Builders of packaging and assembly machines need a double-acting air cylinder with a short stroke, to push, pull, lift and clamp. It must go into places made for standard cylinders and take the brackets, rod ends and fittings that customers already have.

It runs indoors on filtered, oil-free air, and nobody greases it. The supply is usually 6 bar; the line's safety valve opens at 12 bar. Loads arrive fast and must come to rest without a knock. The machine's setter adjusts each end with a screwdriver, and no adjuster may come out under pressure. The control must be able to detect the piston from outside, through an unbroken body.

We make air equipment in medium series. We cannot seal porous metal, and we assemble by hand at a bench.

| Target | Value |
|---|---|
| Yearly volume | 10,000 |
| Stroke | 80 mm, +2/0 |
| Force at 6 bar | push 1,650 N, pull 1,500 N or more |
| Pressure | 12 bar on either side, no leak, no lasting bend |
| Soft stop at 6 bar | 15 kg at 0.7 m/s, mean braking 13 m/s² at most |
| Width and height | 85 mm at most |
| Mass | 2.6 kg at most |
| Temperature | -10 to 60 °C |
| Mounting faces | 201 mm apart; at each, four M8 bolts on a 56.5 mm square, reaching 16 mm in |
| Bracket recesses | front: 45 mm, through, for a 45 d11 seat; rear: 45 mm, some through, some 4.5 mm deep |
| Rod end | M16 x 1.5, 32 mm long; shoulder 37 mm ahead of the front face when retracted |
| Air connections | two, G3/8 |

The designer's answer:

## Force asks for a bore, and the brackets bound it

At 6 bar (0.6 N/mm²) a 63 mm bore pushes with 0.6 x π/4 x 63² = 1,870 N. A 20 mm rod leaves 0.6 x π/4 x (63² - 20²) = 1,680 N to pull. Ten per cent of friction still leaves 1,683 and 1,514 N.

The worst steady load is at 12 bar: 3,740 N out and 3,360 N in. The rod cannot shrink to 16 mm, as the M16 thread would then have no shoulder behind it.

| Choice | Taken | Alternative | Why it loses |
|---|---|---|---|
| Bore | 63 mm | 50 mm | pushes only 1,180 N |
| | | 80 mm | the mounting bolts stand 40 mm from the axis, on the edge of the bore |
| Body | extruded barrel with four screw lobes | plain tube and tie rods | 4 rods and 8 threaded sleeve nuts, 12 pieces against 8 screws, and a switch needs its own bracket |
| Barrel metal | aluminium | steel, same section | about 880 mm² x 143 mm weighs 1.0 kg instead of 0.34, which takes the cylinder past 2.6 kg; it also screens a magnet |
| Cap screws | in line with the mounting bolts | separate M8 screws at mid-side | with 2 mm of wall and a 13 mm head they need 88 mm across, and one stands in the port |
| End stop | trapped air, then rubber | 3 mm of rubber alone | even crushed flat it brakes at 0.7²/(2 x 0.003) = 82 m/s² |

## One screw holds the cap and takes the customer's bolt

The caps must be held where the brackets already want their bolts. So each cap screw has a long head, 13.6 mm across and 23.8 mm long, with an M8 thread inside it. The socket is 8.1 mm across flats, so that an M8 bolt passes through it. The inner thread ends 18.2 mm below the mounting face, deeper than the bolt's 16 mm.

The shank enters the barrel by 17 mm, or 2.1 diameters. Tightened to 12 N m it clamps with about 12/(0.18 x 0.008) = 8.3 kN, against 3,740/4 = 935 N from the air. Undoing a bracket bolt tends to turn the screw with it, so the screws get threadlocker.

## Sharing out 201 mm

Two caps of 29 mm leave a 143 mm barrel. Each cap's spigot reaches 10 mm in, and each bumper takes 3 mm. A 36.3 mm piston then leaves 143 - 2 x 13 - 36.3 = 80.7 mm of travel. The 0.7 mm is there because the stroke may be long but never short.

## Stopping 15 kg in 21 mm

A 30 mm plunger on each side of the piston enters a floating seal in the cap 20.8 mm before the end. Mean braking is 0.7²/(2 x 0.0208) = 11.8 m/s². The trapped air must absorb 3.7 J of motion and 39 J of drive, which over π/4 x (63² - 30²) = 2,410 mm² needs a mean of about 8.5 bar. I allow for peaks of 15 bar, an estimate still to be tested.

That is for a 6 bar supply. With 12 bar behind the piston, the same stop needs a mean of (3.7 + 78)/(2,410 x 0.0208) = 1.63 N/mm², or 16.3 bar, and the piston and cushion seals are rated for 16. Before release, either they must be replaced by seals rated for the peak, or the buyer must rule out such stops; that answer isn't in yet.

The air leaves past a needle. Three turns from shut, its gap is π x (1.0 + 1.5) x 0.56 = 4.4 mm². A toothed ring then stops the needle from coming out.

On the return stroke, air lifts the seal 0.8 mm off its flank, which opens π x 32 x 0.8 = 80 mm². Six slots in each bumper carry the air on to the piston.

This length costs something at the rear. With a common piston nut, 10.8 mm high, the rod's stub would need a rear boss 7 mm high, and a bracket with a 4.5 mm recess would stand 2.5 mm off. Taking the 3 mm from the plunger instead would raise braking to 13.8 m/s². I keep the cushion and take a thin nut, 6 mm high, which shortens the stub by 4.8 mm. The stub now ends 5.25 mm short of the rear cap's floor, so it cannot strike even if the 3 mm bumper is crushed flat. With a floor 3.5 mm thick, the boss stands 4 mm high and suits every bracket.

## One clamped stack on the rod

Washer, plunger, bumper, piston, bumper, plunger and washer sit on a 13 mm stub under an M12 x 1.25 nut. At 40 N m the nut clamps with about 18.5 kN, 5.5 times the greatest pull. That puts 18,500/92 = 200 MPa in the thread and 83 MPa on the piston's face. A thin nut of class 04 is proof-loaded to 380 MPa on the same area, or 35 kN, 1.9 times the clamping force. Before release it must still be tested on the rod at its full tightening torque.

## Keeping air in and metal apart

A 20 mm bush and a split acetal band guide the rod and piston. At full stroke their centres are still 65 mm apart. The piston is 62 mm across, so it stays clear of the barrel. Two lip seals face outward, one for each chamber. A magnet ring under the band signals through the aluminium wall to a switch clamped on a lobe.

The barrel wall is 2 mm: 1.5 x 63/(2 x 2) = 24 MPa at 15 bar. The rear floor is 3 mm at its thinnest. Taken as a 32 mm disc free at its edge, it sees about 43 MPa at 12 bar.

## Pieces and how they are made

| Piece | Material | Process | What it asks of the shape |
|---|---|---|---|
| Barrel | aluminium 6063-T6 | extruded, sawn, bored, tapped, honed, anodised | one section throughout; lead-ins for the seals |
| Caps, 2 | aluminium A380 | die-cast, then turned, drilled and tapped | draft; pockets and ribs for even walls |
| Cap screws, 8 | bolt steel 23MnB4 | cold-headed, rolled, drilled, tapped, hardened, zinc plated | round head, socket on the axis |
| Rod | steel C45 | ends turned, flats milled, ground, hard-chromed | one diameter along the running length, so that it needs only grinding |
| Piston | aluminium 6061-T6 | turned | bore and grooves in one chucking |
| Plungers, 2 | aluminium 6061-T6 | turned | smooth lead-in taper |
| Bumpers, 2 | polyurethane | steel-rule die | flat, one thickness |
| Needles, 2 | brass C360 | turned, slotted | relief behind the thread |

Bought: O-rings, lip seals, cushion seals, rod seal with wiper, guide band, magnet ring, oil-filled bush, washers, nuts and toothed rings.

## Assembly at the bench

1. Press the bush into the front cap from inside and snap in the rod seal.
2. Give each cap its cushion seal, O-ring, needle and toothed ring.
3. Dress the piston, build the stack on the rod and tighten its nut with threadlocker.
4. Grease the bore, rod, plungers and seals and slide the piston in.
5. Pass the front cap over the rod and seat the rear cap. Align the ports and tighten the eight screws crosswise.
6. Run on the rod nut, test for leaks and preset the needles one turn open.

## Check against the brief

| Target | Verdict |
|---|---|
| 10,000 a year | not costed; the processes suit it |
| Stroke | to be tested: 80.7 mm nominal; I estimate 80.1 to 81.9 mm with tolerances and the bumpers' give at 6 bar, and more give at 12 bar |
| Force | to be tested: 1,870 and 1,680 N before friction, which may take 11% of the push and 10% of the pull |
| 12 bar | to be tested for leaks and lasting bend; the stresses worked out above are below yield; open for the seals when a load is stopped at 12 bar |
| Soft stop | to be tested: 11.8 m/s² if braking fills the cushion |
| Width and height | met: 74 mm |
| Mass | met: about 2.0 kg from the pieces' volumes; such a cylinder is listed at 2.29 kg |
| Temperature | to be tested on the seals |
| Mounting faces and bolts | met: 201 mm, M8 on 56.5 mm |
| Front recess | met: 44.9 mm seat, 8 mm long |
| Rear recess | met: the 4 mm boss stays 0.5 mm clear of the floor of a 4.5 mm recess |
| Rod end | met: M16 x 1.5, 32 mm long including a 3 mm relief; shoulder at 37 mm |
| Air connections | met: G3/8 |
| Adjuster stays in | to be tested on the toothed ring |
| Screwdriver adjustment | met: the needle's 1 mm slot is reached through the ring's 5.5 mm opening |
| Oil-free air, no greasing | to be tested for wear: the bush is oil-filled and the rest greased once, at assembly; the buyer must still name the life in strokes |
| Detection from outside | to be tested with the switch |

The rear boss is 42 mm across, so it does not centre a 45 mm recess; the bolts place the bracket.

The casting is the main risk. Metal gathers beside the needle bore and may be porous there, and we cannot seal it. Every cap needs a leak test, and leaking ones are scrap. The wall outside each screw counterbore is only 1.15 mm at its thinnest, so the die must fill well at the corners.

With the rod retracted, the ramps of its spanner flats begin only 0.25 mm outside the wiper's lip. The bumper's give can use that up, so the wiper must be tested there; the inner lip, which holds the air, stays on round rod.

design.py (build123d, millimetres) builds the pieces and their assembly, and ends with product, the parts list, where each made piece names the folder of its shop programs. Its other words: bodies: what moves as one, the first standing still; joins: how the copies of a body hold; joints: a tree, each at 0 in the pose drawn; holds_by: the pair that keeps a setting, or hand, or load; flexible: thin and springy; stops: copies that meet at the end of a range; order: each copy with the way it comes from, and how far; show: about six seconds of the product at work; comes_out: pulls right out; in_place: wound, tied or threaded where it sits; yearly: how many are made in a year; spec: the ratings, loads, sizes and flows of such a product; turn: leaves its place by turning.

FILE: design.py
"""Double-acting air cylinder, 63 bore x 80 stroke, with adjustable cushions and a magnetic piston."""
from math import copysign, hypot, pi, radians, tan

from build123d import *


BORE, STROKE, MAX_BAR = 63, 80, 12
TRAVEL = STROKE + 0.7  # from bumper to bumper, as the stroke may be long but never short
LENGTH = 121 + STROKE  # between the mounting faces, ISO 6431
SQUARE = 56.5  # mounting threads, ISO 15552
PLAY = 0.06  # off the diameter of what slides or slips in
EDGE = 0.5  # chamfer on turned edges
LEAD_ANGLE = 60  # included angle of the cones that lead a seal or the bush in
LEAD_SLOPE = tan(radians(LEAD_ANGLE / 2))

# Caps: z = 0 is the mounting face, the boss points to +z and the port to +x
CAP_W, CAP_L, CAP_R = 74, 29, 9
DRAFT, CORE_DRAFT = 1, 1.5  # the sides narrow toward the barrel, which keeps the corners thin enough to cast
REAR_BOSS_D, REAR_BOSS_L, BOSS_CHAMFER = 42, 4, 1  # low enough for brackets recessed by only 4.5
FRONT_BOSS_D, FRONT_SEAT_L = 44.9, 8  # centring seat 45 d11 to ISO 15552
NOSE_D, FRONT_BOSS_L = 44, 27  # relieved ahead of the seat
PANEL_W, PANEL_L, PANEL_DEPTH = 6.5, 30, 0.5
OCTAGON_W, OCTAGON_FLAT, OCTAGON_DEPTH, LEDGE = 68, 18.5, 1.5, 0.5
REAR_HUB_D, FRONT_HUB_D, RIB_W, POCKET_R = 43, 46, 4.5, 2
POCKET_DEPTH, PORT_BOSS_D, NEEDLE_BOSS_D = 24, 23, 15  # over 3 of wall round port and needle
PORT_BOSS_IN, NEEDLE_BOSS_IN = 7, 4.5  # how far their bosses run into the hub
COUNTERBORE_D = 15
COUNTERBORE_DEPTH, COUNTERBORE_DRAFT, SCREW_HOLE_D = 24, 1.25, 9  # cast tapered, so that the corner's wall stays even
SPIGOT_D, SPIGOT_L, SPIGOT_LEAD = BORE - PLAY, 10, 1
SPIGOT_POCKET_ID, SPIGOT_POCKET_OD, SPIGOT_POCKET_DEPTH = 44, 55, 11.5
SPIGOT_GROOVE_D, SPIGOT_GROOVE_W, SPIGOT_GROOVE_AT = 59.8, 2.7, 3.5  # O-ring 59 x 2
CUSHION_D, REAR_FLOOR, FRONT_FLOOR = 32, 0.5, -5
CUSHION_MOUTH_D, CUSHION_MOUTH_L, CUSHION_GROOVE_D, CUSHION_GROOVE_W = 35, 2, 40, 7
CUSHION_SEAL_D, CUSHION_SEAL_W, BYPASSES, BYPASS_W, BYPASS_DEPTH = 38.5, 6.2, 6, 7, 2
SPIGOT_END = -CAP_L - SPIGOT_L
BUSH_D, BUSH_L, BUSH_PRESS, ROD_HOLE_D = 28, 20, 0.045, 22  # ISO 2795 bush, s7 in H7
BUSH_BORE = 20.03  # F7 as bought; pressed in on an m5 mandrel it closes to H7
SEAL_D, NOTCH_W, NOTCH_DEPTH = 30, 4, 2
SEAL_DEPTH, BEAD_D, BEAD_W, BEAD_AT = 10, 32, 2, 6

# Port, ISO 228 G3/8; depths count from the cap's side
PORT_Y, PORT_Z = -9, -16  # beside the needle, with a cored gap between their bosses
PORT_D, PORT_PITCH, PORT_DRILL = 16.66, 1.337, 15.25
PORT_SEAT_D, PORT_SEAT_DEPTH, PORT_SINK_D = 23, 0.8, 18
PORT_DEPTH, PORT_DRILL_DEPTH = 14, 36

# Cushion needle and its bore
NEEDLE_Y, NEEDLE_Z, RING_D, RING_DEPTH = 14, -19, 10, 2
RING_ID, RING_ROOT_D, RING_T, RING_TEETH, TOOTH_W = 5.5, 7.6, 0.4, 6, 1.8
MARK_R, MARK_W, MARK_DEPTH, MARK_ARC = 7.5, 1, 0.8, 80
NEEDLE_D, NEEDLE_SINK_D, NEEDLE_BORE_DEPTH = 8, 11, 9
RING_BITE = 0.3  # the teeth's oversize, with which they dig into the bore
NEEDLE_M, NEEDLE_PITCH, NEEDLE_TAP_DEPTH = 6, 0.5, 17.7
SEAT_D, SEAT_DEPTH, BLEED_D, BLEED_DEPTH = 3, 20, 2.5, 17.5
NEEDLE_TURNS, NEEDLE_SET = 3, 1  # from shut to the ring, and as delivered
NEEDLE_HEAD_L, NEEDLE_RELIEF_D, NEEDLE_RELIEF_L, NEEDLE_THREAD_L = 4.7, 5.2, 1, 7.7
NEEDLE_GROOVE_D, NEEDLE_GROOVE_W, NEEDLE_GROOVE_AT = 5.6, 2, 1.8  # O-ring 5.5 x 1.5
STEM_D, CONE_L, SLOT_W, SLOT_DEPTH = 4, 2.5, 1, 1.2
NEEDLE_THREAD_AT = NEEDLE_HEAD_L + NEEDLE_RELIEF_L
NEEDLE_THREAD_END = NEEDLE_THREAD_AT + NEEDLE_THREAD_L
NEEDLE_L = SEAT_DEPTH - RING_DEPTH - NEEDLE_TURNS * NEEDLE_PITCH + CONE_L / 2

# Barrel
BARREL_L, BARREL_D, LOBE_D, LOBE_FILLET = LENGTH - 2 * CAP_L, 67, 12.5, 3
HONED_D = BORE + 0.03  # the anodising closes it to 63 H8
BARREL_LEAD, BARREL_LEAD_L = 0.6, 2
LOBE_HOLE_D, BARREL_DRILL_DEPTH, BARREL_TAP_DEPTH, BARREL_SINK_D = 6, 24, 20, 8.6

# Cap screw, class 8.8, tightened to 12 N m; the M8 mounting thread of ISO 15552 lies behind its socket
HEAD_D, HEAD_CHAMFER, HEAD_SINK = 13.6, 0.4, 0.2
SOCKET_AF = 8.1  # for an 8 key instead of a 6, so that the M8 bolts pass
HEAD_L = COUNTERBORE_DEPTH - HEAD_SINK
SCREW_M, SCREW_PITCH, SCREW_CORE, SHANK_L, SHANK_CHAMFER = 8, 1.25, 6.8, 22, 0.8
SOCKET_DEPTH, MOUNT_DEPTH, MOUNT_DRILL_DEPTH, HEAD_FILLET, HEAD_BREAK = 4, 18, 20, 0.4, 0.2

# Piston, plungers and bumpers
BUMPER_T, BUMPER_D, BUMPER_SLOTS, BUMPER_SLOT_W = 3, 60, 6, 8  # 90 Shore A
PISTON_D, PISTON_L = 62, BARREL_L - TRAVEL - 2 * (SPIGOT_L + BUMPER_T)
LIP_GROOVE_D, LIP_GROOVE_W, PISTON_LAND = 53, 7.5, 3
BAND_GROOVE_D, BAND_W, MAGNET_GROOVE_D, MAGNET_W = 60, 12, 52, 4
STUB_D, STUB_SEAL_D, STUB_SEAL_W = 13, 16.1, 2.7  # O-ring 13 x 2
PLUNGER_D, PLUNGER_L, NECK_D, TAPER_D, TAPER_L = 30, 30, 24, 27, 4
WASHER_D, WASHER_T, WASHER_SEAT_D = 24, 2.5, 24.2  # ISO 7089; they spread the load of shoulder and nut

# Rod: 20 f7 over its hard chrome, thread M16 x 1.5 to ISO 4395, shoulder 37 ahead of the front face to ISO 6431
ROD_D, ROD_OUT, ROD_M, ROD_PITCH, ROD_THREAD_L = 20, 37, 16, 1.5, 32
FLATS_AF, FLATS_L, ROD_CHAMFER, RELIEF_DEPTH, RELIEF_L = 17, 6.5, 1, 1.15, 3
ROD_NUT_AF, ROD_NUT_T, ROD_NUT_AT = 24, 8, 14
STUB_M, STUB_PITCH, STUB_THREAD_L, STUB_END_L, UNDERCUT_D = 12, 1.25, 11, 14, 12.4  # the thread clears the O-ring
PISTON_NUT_AF, PISTON_NUT_T = 18, 6  # thin, to keep the rear boss low; tightened to 40 N m
STUB_L = PISTON_L + 2 * PLUNGER_L + PISTON_NUT_T + STUB_PITCH  # its end clears the rear floor by more than a bumper's thickness
PISTON_AT = CAP_L + SPIGOT_L + BUMPER_T  # its rear face, retracted
ROD_AT = PISTON_AT + PISTON_L + PLUNGER_L  # the shoulder that the piston is clamped to
ROD_L = LENGTH + ROD_OUT - ROD_AT

# Outlines of the bosses as (radius, z), from the end to the mounting face
REAR_BOSS = [(REAR_BOSS_D / 2 - BOSS_CHAMFER, REAR_BOSS_L), (REAR_BOSS_D / 2, REAR_BOSS_L - BOSS_CHAMFER), (REAR_BOSS_D / 2, 0)]
FRONT_BOSS = [(NOSE_D / 2 - BOSS_CHAMFER, FRONT_BOSS_L), (NOSE_D / 2, FRONT_BOSS_L - BOSS_CHAMFER), (NOSE_D / 2, FRONT_SEAT_L + EDGE),
              (FRONT_BOSS_D / 2, FRONT_SEAT_L), (FRONT_BOSS_D / 2, 0)]

CORNERS = [(x * SQUARE / 2, y * SQUARE / 2) for x, y in ((1, 1), (-1, 1), (-1, -1), (1, -1))]
SIDE = Plane.YZ.offset(CAP_W / 2)
UP = (Align.CENTER, Align.CENTER, Align.MIN)
DOWN = (Align.CENTER, Align.CENTER, Align.MAX)


def half_section(*points):
    """A face through (radius, z) points, to revolve about z."""
    with BuildSketch(Plane.XZ) as half:
        Polygon(*points, align=None)
    return half.sketch


def band(inner, outer, z, width):
    """The half section of a plain ring or groove, from z up."""
    return half_section((inner / 2, z), (outer / 2, z), (outer / 2, z + width), (inner / 2, z + width))


def seat(d, z, depth):
    """The half section of a bore from z up (or down), with a lead-in at its mouth."""
    return half_section((0, z), (d / 2 + EDGE, z), (d / 2, z + copysign(EDGE / LEAD_SLOPE, depth)), (d / 2, z + depth), (0, z + depth))


def octagon(inset=0):
    a, b = OCTAGON_W / 2 - inset, OCTAGON_FLAT / 2 - inset * tan(radians(22.5))
    return [(a, b), (b, a), (-b, a), (-a, b), (-a, -b), (-b, -a), (b, -a), (a, -b)]


def side_boss(x, y, z, d):
    """The round-backed boss over a bore that comes in from the cap's side, as far as x."""
    with BuildPart() as boss:
        with BuildSketch(Plane.XY.offset(z + d / 2)):
            SlotCenterPoint((CAP_W / 2, y), (x, y), d)
        extrude(amount=-CAP_L, taper=-CORE_DRAFT)
        fillet(boss.edges().group_by(Axis.Z)[-1], d / 2 - 0.5)
    return boss.part


def cap_pockets(hub_d):
    """The five pockets between the ribs; the bosses of port and needle stand in them."""
    with BuildPart() as pockets:
        with BuildSketch(Plane.XY.offset(-OCTAGON_DEPTH)) as plan:
            Polygon(*octagon(LEDGE), align=None)
            Circle(hub_d / 2, mode=Mode.SUBTRACT)
            for angle in (45, 135, 180, 225, 315):
                Rectangle(CAP_W, RIB_W, rotation=angle, align=(Align.MIN, Align.CENTER), mode=Mode.SUBTRACT)
            fillet(plan.vertices(), POCKET_R)
        extrude(amount=OCTAGON_DEPTH - POCKET_DEPTH, taper=CORE_DRAFT)
        fillet(pockets.edges().group_by(Axis.Z)[0], POCKET_R / 2)
        add(side_boss(hub_d / 2 - PORT_BOSS_IN, PORT_Y, PORT_Z, PORT_BOSS_D), mode=Mode.SUBTRACT)
        add(side_boss(hub_d / 2 - NEEDLE_BOSS_IN, NEEDLE_Y, NEEDLE_Z, NEEDLE_BOSS_D), mode=Mode.SUBTRACT)
    return pockets.part


def cap_body(hub_d, stock=0):
    """What both caps share, before their bosses and bores; stock lies on the faces that are turned."""
    with BuildPart() as body:
        with BuildSketch(Plane.XY.offset(stock)):
            RectangleRounded(CAP_W, CAP_W, CAP_R)
        extrude(amount=-CAP_L - 2 * stock, taper=DRAFT)
        chamfer(body.edges().group_by(Axis.Z)[0], EDGE + stock)
        with BuildSketch(Plane.XY.offset(-OCTAGON_DEPTH)):
            Polygon(*octagon(), align=None)
            Circle(hub_d / 2, mode=Mode.SUBTRACT)
        extrude(amount=OCTAGON_DEPTH + stock, taper=-2 * CORE_DRAFT, mode=Mode.SUBTRACT)
        add(cap_pockets(hub_d), mode=Mode.SUBTRACT)
        with Locations((0, 0, -CAP_L)):
            Cylinder(SPIGOT_D / 2, SPIGOT_L, align=DOWN)
        chamfer(body.edges().sort_by(Axis.Z)[0], SPIGOT_LEAD)
    return body.part


def spigot_pocket(stock=0):
    with BuildPart() as pocket:
        with BuildSketch(Plane.XY.offset(SPIGOT_END - stock)):
            Circle(SPIGOT_POCKET_OD / 2)
            Circle(SPIGOT_POCKET_ID / 2, mode=Mode.SUBTRACT)
        extrude(amount=SPIGOT_POCKET_DEPTH + stock, taper=2 * CORE_DRAFT)
        fillet(pocket.edges().group_by(Axis.Z)[-1], POCKET_R / 2)
    return pocket.part


def cap(hub_d, boss, floor):
    with BuildPart() as part:
        add(cap_body(hub_d))
        revolve(half_section((0, boss[0][1]), *boss, (0, 0)))
        add(spigot_pocket(), mode=Mode.SUBTRACT)
        revolve(band(SPIGOT_GROOVE_D, BORE, SPIGOT_END + SPIGOT_GROOVE_AT, SPIGOT_GROOVE_W), mode=Mode.SUBTRACT)
        revolve(band(0, CUSHION_D, SPIGOT_END, floor - SPIGOT_END), mode=Mode.SUBTRACT)
        revolve(seat(CUSHION_MOUTH_D, SPIGOT_END, CUSHION_MOUTH_L), mode=Mode.SUBTRACT)
        revolve(band(0, CUSHION_GROOVE_D, SPIGOT_END + CUSHION_MOUTH_L, CUSHION_GROOVE_W), mode=Mode.SUBTRACT)
        with BuildSketch(), Locations(*CORNERS):
            Circle(COUNTERBORE_D / 2)
        extrude(amount=-COUNTERBORE_DEPTH, taper=COUNTERBORE_DRAFT, mode=Mode.SUBTRACT)
        with Locations(*CORNERS):
            Hole(SCREW_HOLE_D / 2)
        with Locations(SIDE * Pos(PORT_Y, PORT_Z)):
            CounterBoreHole(PORT_D / 2, PORT_SEAT_D / 2, PORT_SEAT_DEPTH, PORT_DEPTH)
            with Locations((0, 0, -PORT_SEAT_DEPTH)):
                CounterSinkHole(PORT_DRILL / 2, PORT_SINK_D / 2, PORT_DRILL_DEPTH - PORT_SEAT_DEPTH, counter_sink_angle=90)
        with Locations(SIDE * Pos(NEEDLE_Y, NEEDLE_Z)):
            CounterBoreHole(NEEDLE_D / 2, RING_D / 2, RING_DEPTH, NEEDLE_BORE_DEPTH)
            CounterSinkHole(NEEDLE_M / 2, NEEDLE_SINK_D / 2, NEEDLE_TAP_DEPTH, LEAD_ANGLE)
            Hole((NEEDLE_M - NEEDLE_PITCH) / 2, SEAT_DEPTH)
            Hole(SEAT_D / 2, CAP_W / 2)
        with Locations((CAP_W / 2 - BLEED_DEPTH, NEEDLE_Y, NEEDLE_Z)):
            Cylinder(BLEED_D / 2, CAP_L, align=DOWN, mode=Mode.SUBTRACT)
        with BuildSketch(SIDE):
            with BuildLine(mode=Mode.PRIVATE):
                mark = CenterArc((NEEDLE_Y, NEEDLE_Z), MARK_R, -MARK_ARC / 2, MARK_ARC)
            SlotArc(mark, MARK_W)
        extrude(amount=-MARK_DEPTH, mode=Mode.SUBTRACT)
    return part.part


def panel():
    """The shallow, blank field in the rear boss."""
    with BuildPart() as field:
        with BuildSketch(Plane.XY.offset(REAR_BOSS_L)):
            RectangleRounded(PANEL_W, PANEL_L, 1)
        extrude(amount=-PANEL_DEPTH)
    return field.part


def make_rear_cap():
    with BuildPart() as part:
        add(cap(REAR_HUB_D, REAR_BOSS, REAR_FLOOR))
        add(panel(), mode=Mode.SUBTRACT)
    return part.part


def make_front_cap():
    with BuildPart() as part:
        add(cap(FRONT_HUB_D, FRONT_BOSS, FRONT_FLOOR))
        revolve(seat(BUSH_D, FRONT_FLOOR, BUSH_L), mode=Mode.SUBTRACT)
        revolve(seat(SEAL_D, FRONT_BOSS_L, -SEAL_DEPTH), mode=Mode.SUBTRACT)
        Hole(ROD_HOLE_D / 2)
        revolve(band(0, BEAD_D, FRONT_BOSS_L - SEAL_DEPTH + BEAD_AT, BEAD_W), mode=Mode.SUBTRACT)
        with BuildSketch(Plane.XY.offset(FRONT_BOSS_L)):  # notch to prise out the seal
            with Locations((-SEAL_D / 2, 0)):
                SlotCenterToCenter(NOTCH_W / 2, NOTCH_W)
        extrude(amount=-NOTCH_DEPTH, mode=Mode.SUBTRACT)
    return part.part


def barrel_profile():
    with BuildSketch() as profile:
        Circle(BARREL_D / 2)
        for angle in (45, 135):
            SlotCenterToCenter(hypot(SQUARE, SQUARE), LOBE_D, rotation=angle)
        fillet([v for v in profile.vertices() if hypot(v.X, v.Y) < BARREL_D / 2 + 0.1], LOBE_FILLET)
    return profile.sketch


def make_barrel():
    r = HONED_D / 2
    with BuildPart() as part:
        extrude(barrel_profile(), BARREL_L)
        revolve(half_section((0, 0), (r + BARREL_LEAD, 0), (r, BARREL_LEAD_L), (r, BARREL_L - BARREL_LEAD_L),
                             (r + BARREL_LEAD, BARREL_L), (0, BARREL_L)), mode=Mode.SUBTRACT)
        with Locations(Plane.XY.offset(BARREL_L), -Plane.XY), Locations(*CORNERS):
            CounterBoreHole(LOBE_HOLE_D / 2, SCREW_CORE / 2, BARREL_DRILL_DEPTH)
            CounterSinkHole(SCREW_M / 2, BARREL_SINK_D / 2, BARREL_TAP_DEPTH, 90)
    return part.part


def make_cap_screw():
    with BuildPart() as part:
        Cylinder(HEAD_D / 2, HEAD_L, align=UP)
        chamfer(part.edges().sort_by(Axis.Z)[-1], HEAD_CHAMFER)
        chamfer(part.edges().sort_by(Axis.Z)[0], HEAD_BREAK)
        Cylinder(SCREW_M / 2, SHANK_L, align=DOWN)
        fillet(part.edges().filter_by_position(Axis.Z, 0, 0).sort_by(SortBy.RADIUS)[0], HEAD_FILLET)
        chamfer(part.edges().sort_by(Axis.Z)[0], SHANK_CHAMFER)
        with BuildSketch(Plane.XY.offset(HEAD_L)):
            RegularPolygon(SOCKET_AF / 2, 6, major_radius=False)
        extrude(amount=-SOCKET_DEPTH, mode=Mode.SUBTRACT)
        with Locations((0, 0, HEAD_L)):
            CounterBoreHole(SCREW_CORE / 2, SCREW_M / 2, MOUNT_DEPTH, MOUNT_DRILL_DEPTH)
    return part.part


def stub_outline():
    """From the stub's end to the shoulder at z = 0; a cone leads the piston's O-ring off the thread."""
    m, r = STUB_M / 2, (STUB_D - PLAY) / 2
    return [(m - ROD_CHAMFER, -STUB_L), (m, ROD_CHAMFER - STUB_L), (m, STUB_END_L - STUB_L), (r, STUB_END_L + 2 * ROD_CHAMFER - STUB_L), (r, 0)]


def make_rod():
    """z = 0 is the shoulder that takes the piston's thrust."""
    r, m, tip, flat = (ROD_D - PLAY) / 2, ROD_M / 2, ROD_L + ROD_THREAD_L, FLATS_AF / 2
    with BuildPart() as part:
        revolve(half_section((0, -STUB_L), *stub_outline(), (r, 0), (r, ROD_L - 2 * ROD_CHAMFER), (r - ROD_CHAMFER, ROD_L),
                             (m, ROD_L), (m, tip - ROD_CHAMFER), (m - ROD_CHAMFER, tip), (0, tip)))
        revolve(band(ROD_M - 2 * RELIEF_DEPTH, ROD_D, ROD_L, RELIEF_L), mode=Mode.SUBTRACT)
        revolve(band(UNDERCUT_D, ROD_D, -RELIEF_L, RELIEF_L), mode=Mode.SUBTRACT)
        with BuildSketch(Plane.XZ):  # the spanner flats end in ramps, which the rod seal rides over
            Polygon((flat, ROD_L), (flat, ROD_L - FLATS_L), (ROD_D, ROD_L - FLATS_L - (ROD_D - flat) / LEAD_SLOPE), (ROD_D, ROD_L), align=None)
            mirror(about=Plane.YZ)
        extrude(amount=ROD_D, both=True, mode=Mode.SUBTRACT)
    return part.part


def make_piston():
    with BuildPart() as part:
        revolve(band(STUB_D, PISTON_D, 0, PISTON_L))
        chamfer(part.edges().filter_by(GeomType.CIRCLE), EDGE)
        for z in (PISTON_LAND, PISTON_L - PISTON_LAND - LIP_GROOVE_W):
            revolve(band(LIP_GROOVE_D, BORE, z, LIP_GROOVE_W), mode=Mode.SUBTRACT)
        for d, w in ((BAND_GROOVE_D, BAND_W), (MAGNET_GROOVE_D, MAGNET_W)):
            revolve(band(d, BORE, (PISTON_L - w) / 2, w), mode=Mode.SUBTRACT)
        revolve(seat(STUB_SEAL_D, PISTON_L, -STUB_SEAL_W), mode=Mode.SUBTRACT)
    return part.part


def make_plunger():
    with BuildPart() as part:
        revolve(half_section((STUB_D / 2, 0), (NECK_D / 2, 0), (NECK_D / 2, BUMPER_T), (PLUNGER_D / 2, BUMPER_T),
                             (PLUNGER_D / 2, PLUNGER_L - TAPER_L), (TAPER_D / 2, PLUNGER_L), (STUB_D / 2, PLUNGER_L)))
        revolve(band(0, WASHER_SEAT_D, PLUNGER_L - WASHER_T, WASHER_T), mode=Mode.SUBTRACT)
        chamfer(part.edges().filter_by(GeomType.CIRCLE).sort_by(SortBy.RADIUS)[:2], EDGE)
    return part.part


def make_bumper():
    """It bears on the hub and the rim of a spigot; the slots let the air onto the piston meanwhile."""
    with BuildPart() as part:
        with BuildSketch() as outline:
            Circle(BUMPER_D / 2)
            with PolarLocations(BUMPER_D / 2, BUMPER_SLOTS):
                SlotOverall(BUMPER_D - PLUNGER_D, BUMPER_SLOT_W, mode=Mode.SUBTRACT)
            fillet([v for v in outline.vertices() if hypot(v.X, v.Y) > BUMPER_D / 2 - 0.1], 1)
            Circle(NECK_D / 2, mode=Mode.SUBTRACT)
        extrude(amount=BUMPER_T)
    return part.part


def needle_outline():
    """From the tip to the slotted end at z = 0; the middle of the cone meets the seat."""
    r, m = NEEDLE_D / 2 - PLAY, NEEDLE_M / 2  # the head has twice the play, as the thread guides it
    return [(SEAT_D - STEM_D / 2, -NEEDLE_L), (STEM_D / 2, CONE_L - NEEDLE_L), (STEM_D / 2, -NEEDLE_THREAD_END), (m - EDGE, -NEEDLE_THREAD_END),
            (m, EDGE - NEEDLE_THREAD_END), (m, -NEEDLE_HEAD_L), (r, -NEEDLE_HEAD_L), (r, 0)]


def make_needle():
    with BuildPart() as part:
        revolve(half_section((0, -NEEDLE_L), *needle_outline(), (0, 0)))
        revolve(band(NEEDLE_GROOVE_D, NEEDLE_D, -NEEDLE_GROOVE_AT - NEEDLE_GROOVE_W, NEEDLE_GROOVE_W), mode=Mode.SUBTRACT)
        revolve(band(NEEDLE_RELIEF_D, NEEDLE_D, -NEEDLE_THREAD_AT, NEEDLE_RELIEF_L), mode=Mode.SUBTRACT)
        Box(NEEDLE_D, SLOT_W, SLOT_DEPTH, align=DOWN, mode=Mode.SUBTRACT)
    return part.part


# Bought parts; the seals are drawn with their lips free

def make_piston_seal():
    a, b = LIP_GROOVE_D / 2, BORE / 2
    with BuildPart() as part:
        revolve(half_section((a, 0), (b - 0.3, 0), (b - 0.3, 2.5), (b + 0.5, 6.2), (b - 0.2, 7), (b - 1.3, 7), (b - 2.1, 3),
                             (a + 1.9, 3), (a + 1.1, 7), (a + 0.1, 7), (a - 0.4, 6.2), (a, 2.5)))
    return part.part


def make_cushion_seal():
    """It floats in its groove: the cushion presses its back shut, and incoming air lifts it and passes round it through the notches."""
    a, b, w = PLUNGER_D / 2, CUSHION_SEAL_D / 2, CUSHION_SEAL_W
    with BuildPart() as part:
        revolve(half_section((a + 0.6, 0), (b, 0), (b, w), (b - 1.6, w), (b - 1.9, 2.8), (a + 1.7, 2.8), (a + 0.7, 5.6), (a - 0.6, 5.2), (a + 0.6, 1.5)))
        with Locations((0, 0, w)), PolarLocations(b, BYPASSES):
            Box(b - a + 1, BYPASS_W, BYPASS_DEPTH, align=DOWN, mode=Mode.SUBTRACT)
    return part.part


def make_rod_seal():
    a, b, bead = ROD_D / 2, SEAL_D / 2, BEAD_D / 2
    with BuildPart() as part:
        revolve(half_section((a - 0.5, 1), (a + 0.3, 0.3), (a + 1.2, 0.3), (a + 2, 4), (b - 2, 4), (b - 1.2, 0), (b - 0.2, 0), (b + 0.4, 1), (b, 3.5),
                             (b, BEAD_AT), (bead, BEAD_AT + 0.5), (bead, BEAD_AT + BEAD_W), (b, BEAD_AT + BEAD_W), (b, 9.5),
                             (a + 2, 9.5), (a + 0.6, 10.7), (a - 0.3, 10.7), (a + 0.4, 8), (a + 0.4, 4)))
    return part.part


def make_o_ring(bore, cord):
    with BuildPart() as part:
        Torus((bore + cord) / 2, cord / 2)
    return part.part


def make_split_ring(inner, outer, width):
    with BuildPart() as part:
        revolve(band(inner, outer, -width / 2, width))
        with Locations((outer / 2, 0)):
            Box(outer / 2, 1.5, 2 * width, rotation=(30, 0, 0), mode=Mode.SUBTRACT)
    return part.part


def make_bush():
    with BuildPart() as part:
        revolve(band(BUSH_BORE, BUSH_D + BUSH_PRESS, 0, BUSH_L))
        chamfer(part.edges().filter_by(GeomType.CIRCLE), 0.4)
    return part.part


def make_toothed_ring():
    with BuildPart() as part:  # its teeth are dished, to slide in and not out; drawn flat
        with BuildSketch():
            Circle(RING_ROOT_D / 2)
            with PolarLocations(RING_D / 2, RING_TEETH):
                Rectangle(RING_D / 2, TOOTH_W)
            Circle((RING_D + RING_BITE) / 2, mode=Mode.INTERSECT)
            Circle(RING_ID / 2, mode=Mode.SUBTRACT)
        extrude(amount=RING_T)
    return part.part


def make_washer():
    with BuildPart() as part:
        revolve(band(STUB_D, WASHER_D, 0, WASHER_T))
    return part.part


def make_nut(d, af, t):
    drop = af / 2 * tan(radians(30)) / 2
    with BuildPart() as part:
        with BuildSketch():
            RegularPolygon(af / 2, 6, major_radius=False, rotation=30)
        extrude(amount=t)
        revolve(half_section((d / 2, 0), (af / 2, 0), (0.75 * af, drop), (0.75 * af, t - drop), (af / 2, t), (d / 2, t)), mode=Mode.INTERSECT)
    return part.part


def ahead(y):
    """On the cylinder's axis, with z toward the rod's end."""
    return Location((0, y, CAP_W / 2), (-90, 0, 0))


def back(y):
    return Location((0, y, CAP_W / 2), (90, 0, 0))


CAPS = [back(0), ahead(LENGTH)]
NEEDLE_BORES = [place * SIDE.location * Pos(NEEDLE_Y, NEEDLE_Z) for place in CAPS]
NEEDLES = [place * Pos(0, 0, -RING_DEPTH - (NEEDLE_TURNS - NEEDLE_SET) * NEEDLE_PITCH) for place in NEEDLE_BORES]
PISTON_FACES = [back(PISTON_AT), ahead(PISTON_AT + PISTON_L)]

if __name__ == "__main__":
    screw, plunger, bumper, needle = make_cap_screw(), make_plunger(), make_bumper(), make_needle()
    assembly = Compound(children=[
        ahead(CAP_L) * make_barrel(),  # Barrel-1
        CAPS[0] * make_rear_cap(),  # Rear cap-1
        CAPS[1] * make_front_cap(),  # Front cap-1
        *[place * Pos(x, y, -COUNTERBORE_DEPTH) * screw for place in CAPS for x, y in CORNERS],  # Cap screw
        *[place * Pos(0, 0, SPIGOT_END + SPIGOT_GROOVE_AT + SPIGOT_GROOVE_W / 2) * make_o_ring(59, 2) for place in CAPS],  # Barrel O-ring
        *[place * Pos(0, 0, SPIGOT_END + CUSHION_MOUTH_L + CUSHION_GROOVE_W) * Rot(180, 0, 0) * make_cushion_seal() for place in CAPS],  # Cushion seal
        *[place * needle for place in NEEDLES],  # Needle
        *[place * Pos(0, 0, -NEEDLE_GROOVE_AT - NEEDLE_GROOVE_W / 2) * make_o_ring(5.5, 1.5) for place in NEEDLES],  # Needle O-ring
        *[place * Pos(0, 0, -RING_DEPTH) * make_toothed_ring() for place in NEEDLE_BORES],  # Toothed ring
        ahead(LENGTH + FRONT_FLOOR) * make_bush(),  # Rod bush-1
        ahead(LENGTH + FRONT_BOSS_L - SEAL_DEPTH) * make_rod_seal(),  # Rod seal-1
        ahead(ROD_AT) * make_rod(),  # Rod-1
        ahead(LENGTH + ROD_OUT + ROD_NUT_AT) * make_nut(ROD_M, ROD_NUT_AF, ROD_NUT_T),  # Rod nut-1
        ahead(PISTON_AT) * make_piston(),  # Piston-1
        *[place * plunger for place in PISTON_FACES],  # Plunger
        *[place * Pos(0, 0, PLUNGER_L - WASHER_T) * make_washer() for place in PISTON_FACES],  # Washer
        *[place * bumper for place in PISTON_FACES],  # Bumper
        *[place * Pos(0, 0, -PISTON_LAND - LIP_GROOVE_W) * make_piston_seal() for place in PISTON_FACES],  # Piston seal
        ahead(PISTON_AT + PISTON_L / 2) * make_split_ring(BAND_GROOVE_D, BORE - PLAY, BAND_W - 0.2),  # Guide band-1
        ahead(PISTON_AT + PISTON_L / 2) * make_split_ring(MAGNET_GROOVE_D, BAND_GROOVE_D - 0.2, MAGNET_W - 0.2),  # Magnet ring-1
        ahead(PISTON_AT + PISTON_L - STUB_SEAL_W / 2) * make_o_ring(STUB_D, 2),  # Piston O-ring-1
        back(PISTON_AT - PLUNGER_L) * make_nut(STUB_M, PISTON_NUT_AF, PISTON_NUT_T),  # Piston nut-1
    ])


def thread(male, d, pitch, start, end):
    return {"male": male, "d": d, "pitch": pitch, "from": start, "to": end}


def cap_threads():
    x = CAP_W / 2
    return [thread(False, PORT_D, PORT_PITCH, [x - PORT_SEAT_DEPTH, PORT_Y, PORT_Z], [x - PORT_DEPTH, PORT_Y, PORT_Z]),
            thread(False, NEEDLE_M, NEEDLE_PITCH, [x - NEEDLE_BORE_DEPTH, NEEDLE_Y, NEEDLE_Z], [x - NEEDLE_TAP_DEPTH, NEEDLE_Y, NEEDLE_Z])]


def cap_steps(n, inward):
    """Fitting out a cap; inward is the way that its spigot points."""
    return [{"put": [f"Cushion seal-{n}"], "from": inward, "travel": 15},
            {"put": [f"Barrel O-ring-{n}"], "from": inward, "travel": 10},
            {"group": f"needle {n}", "steps": [{"put": [f"Needle-{n}"]}, {"put": [f"Needle O-ring-{n}"], "from": [1, 0, 0], "travel": 8}]},
            {"put": [f"@needle {n}"], "from": [1, 0, 0], "travel": 25},
            {"put": [f"Toothed ring-{n}"], "from": [1, 0, 0], "travel": 5}]


FORE, AFT = [0, 1, 0], [0, -1, 0]
PORTS = [list((place * Pos(CAP_W / 2 - PORT_SEAT_DEPTH, PORT_Y, PORT_Z)).position) for place in CAPS]
MOUTHS = [[x - 3, y, z] for x, y, z in PORTS]
POCKET_Z = CAP_W / 2 + (SPIGOT_POCKET_ID + SPIGOT_POCKET_OD) / 4
NEEDLE_SHUT, NEEDLE_OPEN = -360 * NEEDLE_SET, 360 * (NEEDLE_TURNS - NEEDLE_SET)
NUT_HOME, NUT_OFF = -360 * ROD_NUT_AT / ROD_PITCH, 360 * (ROD_THREAD_L - ROD_NUT_AT) / ROD_PITCH
ROD_END = [0, LENGTH + ROD_OUT + ROD_THREAD_L / 2, CAP_W / 2]
PUSH = round(MAX_BAR / 10 * pi * BORE**2 / 4)
PULL = round(MAX_BAR / 10 * pi * (BORE**2 - ROD_D**2) / 4)
YELLOW_ZINC = "#c2b070 zinc steel"

product = {
    "name": "Double-acting air cylinder 63 x 80 with adjustable cushions",
    "yearly": 10000,
    "pieces": {
        "Barrel": {"folder": "barrel", "material": "aluminium 6063-T6", "finish": "#f0f0f2 anodised aluminium",
                   "threads": [thread(False, SCREW_M, SCREW_PITCH, [x, y, a], [x, y, b]) for x, y in CORNERS
                               for a, b in ((0, BARREL_TAP_DEPTH), (BARREL_L, BARREL_L - BARREL_TAP_DEPTH))]},
        "Rear cap": {"folder": "rear_cap", "material": "aluminium A380", "finish": "#b4b5bb aluminium", "threads": cap_threads()},
        "Front cap": {"folder": "front_cap", "material": "aluminium A380", "finish": "#b4b5bb aluminium", "threads": cap_threads()},
        "Cap screw": {"folder": "cap_screw", "material": "bolt steel 23MnB4", "finish": YELLOW_ZINC,
                      "threads": [thread(True, SCREW_M, SCREW_PITCH, [0, 0, -SHANK_L], [0, 0, -2 * SCREW_PITCH]),
                                  thread(False, SCREW_M, SCREW_PITCH, [0, 0, HEAD_L - SOCKET_DEPTH], [0, 0, HEAD_L - MOUNT_DEPTH])]},
        "Rod": {"folder": "rod", "material": "steel C45", "finish": "chrome",
                "threads": [thread(True, ROD_M, ROD_PITCH, [0, 0, ROD_L + ROD_THREAD_L], [0, 0, ROD_L + RELIEF_L]),
                            thread(True, STUB_M, STUB_PITCH, [0, 0, -STUB_L], [0, 0, STUB_THREAD_L - STUB_L])]},
        "Piston": {"folder": "piston", "material": "aluminium 6061-T6", "finish": "aluminium"},
        "Plunger": {"folder": "plunger", "material": "aluminium 6061-T6", "finish": "aluminium"},
        "Bumper": {"folder": "bumper", "material": "rubber PU", "finish": "#d9a441 rubber"},
        "Needle": {"folder": "needle", "material": "brass C360", "finish": "brass",
                   "threads": [thread(True, NEEDLE_M, NEEDLE_PITCH, [0, 0, -NEEDLE_THREAD_END], [0, 0, -NEEDLE_THREAD_AT])]},
        "Rod nut": {"bought": "ISO4035 M16x1.5", "finish": YELLOW_ZINC},  # with this fine pitch it is sold as ISO 8675
        "Piston nut": {"bought": "ISO4035 M12x1.25"},  # class 04; with this fine pitch it is sold as ISO 8675
        "Washer": {"bought": "ISO7089 M12"},
        "Barrel O-ring": {"bought": "ORING 59x2", "material": "rubber NBR"},
        "Piston O-ring": {"bought": "ORING 13x2", "material": "rubber NBR"},
        "Needle O-ring": {"bought": "ORING 5.5x1.5", "material": "rubber NBR"},
        "Piston seal": {"bought": "pneumatic piston lip seal 63 x 53 x 7, 16 bar", "material": "rubber PU", "finish": "#2f6f55 rubber", "grams": 6},
        "Cushion seal": {"bought": "floating pneumatic cushion seal 30 x 40 x 7, 16 bar", "material": "rubber PU", "finish": "#2f6f55 rubber", "grams": 3},
        "Rod seal": {"bought": "pneumatic rod seal with wiper 20 x 30 x 10.7, 16 bar", "material": "rubber PU", "finish": "#1f4a3a rubber", "grams": 4},
        "Guide band": {"bought": "split piston guide ring 63 x 60 x 11.8", "material": "acetal (POM)", "finish": "white plastic", "grams": 4, "flexible": True},
        "Magnet ring": {"bought": "split magnet ring of rubber-bonded ferrite 59.8 x 52 x 3.8", "finish": "#3a3230 rubber", "grams": 10,
                        "material": "rubber NBR"},  # ferrite powder in an NBR binder
        "Rod bush": {"bought": "oil-filled sintered bush ISO 2795 20 x 28 x 20, F7/s7", "material": "sintered bronze", "finish": "bronze", "grams": 40},
        "Toothed ring": {"bought": "self-locking toothed retaining ring for a 10 bore", "material": "spring steel", "finish": YELLOW_ZINC, "grams": 0.1, "flexible": True},
    },
    "bodies": {
        "frame": ["Barrel-1"],
        "rod": ["Rod-1", "Piston-1", "Plunger-1", "Plunger-2", "Bumper-1", "Bumper-2", "Piston seal-1", "Piston seal-2",
                "Guide band-1", "Magnet ring-1", "Piston O-ring-1", "Washer-1", "Washer-2", "Piston nut-1"],
        "rod nut": ["Rod nut-1"],
        "rear needle": ["Needle-1", "Needle O-ring-1"],
        "front needle": ["Needle-2", "Needle O-ring-2"],
    },
    "joins": [["Rod bush-1", "Front cap-1", "press"], ["Rod seal-1", "Front cap-1", "snap"],
              ["Piston seal-1", "Piston-1", "snap"], ["Piston seal-2", "Piston-1", "snap"],  # stretched into their grooves
              ["Toothed ring-1", "Rear cap-1", "press"], ["Toothed ring-2", "Front cap-1", "press"],
              ["Piston nut-1", "Rod-1", "glue"], *[[f"Cap screw-{n}", "Barrel-1", "glue"] for n in range(1, 9)]],  # screwed tight, with threadlocker
    "joints": [
        {"name": "rod", "type": "turn-slide", "on": "frame", "moves": "rod", "at": [0, LENGTH, CAP_W / 2], "axis": FORE,
         "range": {"slide": [0, TRAVEL], "turn": [-180, 180]}, "holds_by": "load"},  # air holds it, and it turns without end
        {"name": "locknut", "type": "screw", "on": "rod", "moves": "rod nut", "at": [0, LENGTH + ROD_OUT + ROD_NUT_AT, CAP_W / 2], "axis": FORE,
         "pitch": ROD_PITCH, "range": [NUT_HOME, NUT_OFF], "comes_out": True},  # loose until it locks the user's rod end
        *[{"name": f"{end} cushion", "type": "screw", "on": "frame", "moves": f"{end} needle", "at": list(place.position), "axis": [1, 0, 0],
           "pitch": NEEDLE_PITCH, "range": [NEEDLE_SHUT, NEEDLE_OPEN], "holds_by": [f"Needle O-ring-{n}", f"{end.title()} cap-1"]}
          for n, end, place in zip((1, 2), ("rear", "front"), NEEDLES)],
    ],
    "stops": [
        {"joint": "rod.slide", "at": 0, "between": ["Bumper-1", "Rear cap-1"]},
        {"joint": "rod.slide", "at": TRAVEL, "between": ["Bumper-2", "Front cap-1"]},
        {"joint": "locknut", "at": NUT_HOME, "between": ["Rod nut-1", "Rod-1"]},
        *[{"joint": f"{end} cushion", "at": at, "between": [f"Needle-{n}", other]}
          for n, end in ((1, "rear"), (2, "front")) for at, other in ((NEEDLE_SHUT, f"{end.title()} cap-1"), (NEEDLE_OPEN, f"Toothed ring-{n}"))],
    ],
    "order": [
        {"put": ["Barrel-1"]},
        {"group": "piston rod", "steps": [
            {"put": ["Rod-1"]},
            {"put": ["Washer-2"], "from": AFT, "travel": STUB_L + 5},
            {"put": ["Plunger-2"], "from": AFT, "travel": STUB_L + 5},
            {"put": ["Bumper-2"], "from": AFT, "travel": STUB_L},
            {"group": "piston", "steps": [
                {"put": ["Piston-1"]},
                {"put": ["Magnet ring-1"], "in_place": "opened"},
                {"put": ["Guide band-1"], "from": AFT, "travel": PISTON_L},
                {"put": ["Piston seal-1"], "from": AFT, "travel": 15},
                {"put": ["Piston seal-2"], "from": FORE, "travel": 15},
                {"put": ["Piston O-ring-1"], "from": FORE, "travel": 5}]},
            {"put": ["@piston"], "from": AFT, "travel": STUB_L},
            {"put": ["Bumper-1"], "from": AFT, "travel": 50},
            {"put": ["Plunger-1"], "from": AFT, "travel": 50},
            {"put": ["Washer-1"], "from": AFT, "travel": 20},
            {"put": ["Piston nut-1"], "from": AFT, "travel": 20}]},
        {"put": ["@piston rod"], "from": FORE, "travel": LENGTH},
        {"group": "front cap", "steps": [
            {"put": ["Front cap-1"]},
            {"put": ["Rod bush-1"], "from": AFT, "travel": 60},
            {"put": ["Rod seal-1"], "from": FORE, "travel": 15},
            *cap_steps(2, AFT)]},
        {"put": ["@front cap"], "from": FORE, "travel": 120},
        {"group": "rear cap", "steps": [{"put": ["Rear cap-1"]}, *cap_steps(1, FORE)]},
        {"put": ["@rear cap"], "from": AFT, "travel": 50},
        {"put": [f"Cap screw-{n}" for n in (1, 2, 3, 4)], "from": AFT, "travel": 55},
        {"put": [f"Cap screw-{n}" for n in (5, 6, 7, 8)], "from": FORE, "travel": 55},
        {"put": ["Rod nut-1"], "from": FORE, "travel": 25},
    ],
    "show": [{"move": {"rod.slide": STROKE - 20}, "seconds": 0.7}, {"move": {"rod.slide": TRAVEL}, "seconds": 0.7},
             {"move": {"rod.slide": 20}, "seconds": 0.7}, {"move": {"rod.slide": 0}, "seconds": 0.7},
             {"move": {"rear cushion": 360, "front cushion": 360}, "seconds": 1.2},
             {"move": {"rod.slide": TRAVEL}, "seconds": 1}, {"move": {"rod.slide": 0}, "seconds": 1}],
    "spec": {
        "size": [CAP_W, REAR_BOSS_L + LENGTH + ROD_OUT + ROD_THREAD_L, CAP_W],
        "grams": 2290,
        "mates": [["Rear cap-1", "ISO cylinder 63", [0, 0, CAP_W / 2], AFT], ["Front cap-1", "ISO cylinder front 63", [0, LENGTH, CAP_W / 2], FORE],
                  ["Rod-1", "rod thread M16x1.5"],
                  ["Rear cap-1", "G3/8 port", PORTS[0], [1, 0, 0]], ["Front cap-1", "G3/8 port", PORTS[1], [1, 0, 0]]],
        "work": [{"drive": "rod.slide", "by": "fluid", "out": "rod.slide", "travel": STROKE, "newtons": PUSH // 2, "rated": PUSH}],  # at 6 and 12 bar
        "loads": [{"in": "Barrel-1", "bar": MAX_BAR}, {"in": "Rear cap-1", "bar": MAX_BAR}, {"in": "Front cap-1", "bar": MAX_BAR},
                  {"on": "Rod-1", "newtons": PULL, "way": FORE, "at": ROD_END}, {"on": "Rod-1", "newtons": PUSH, "way": AFT, "at": ROD_END}],
        "flows": [{"of": "air", "bar": MAX_BAR, "in": MOUTHS[0], "out": [0, PISTON_AT + STROKE / 2, POCKET_Z], "open": {"rod.slide": STROKE}, "bore": 10},
                  {"of": "air", "bar": MAX_BAR, "in": MOUTHS[1], "out": [0, PISTON_AT + PISTON_L + STROKE / 2, POCKET_Z], "open": {"rod.slide": 0}, "bore": 10},
                  *[{"of": "air", "bar": MAX_BAR, "in": [0, y, POCKET_Z], "out": mouth,
                     "open": {"rod.slide": at, joint: NEEDLE_OPEN}, "shut": {"rod.slide": at, joint: NEEDLE_SHUT}}
                    for joint, mouth, at, y in (("rear cushion", MOUTHS[0], 0, CAP_L + SPIGOT_L / 2),
                                                ("front cushion", MOUTHS[1], TRAVEL, LENGTH - CAP_L - SPIGOT_L / 2))]],
    },
}
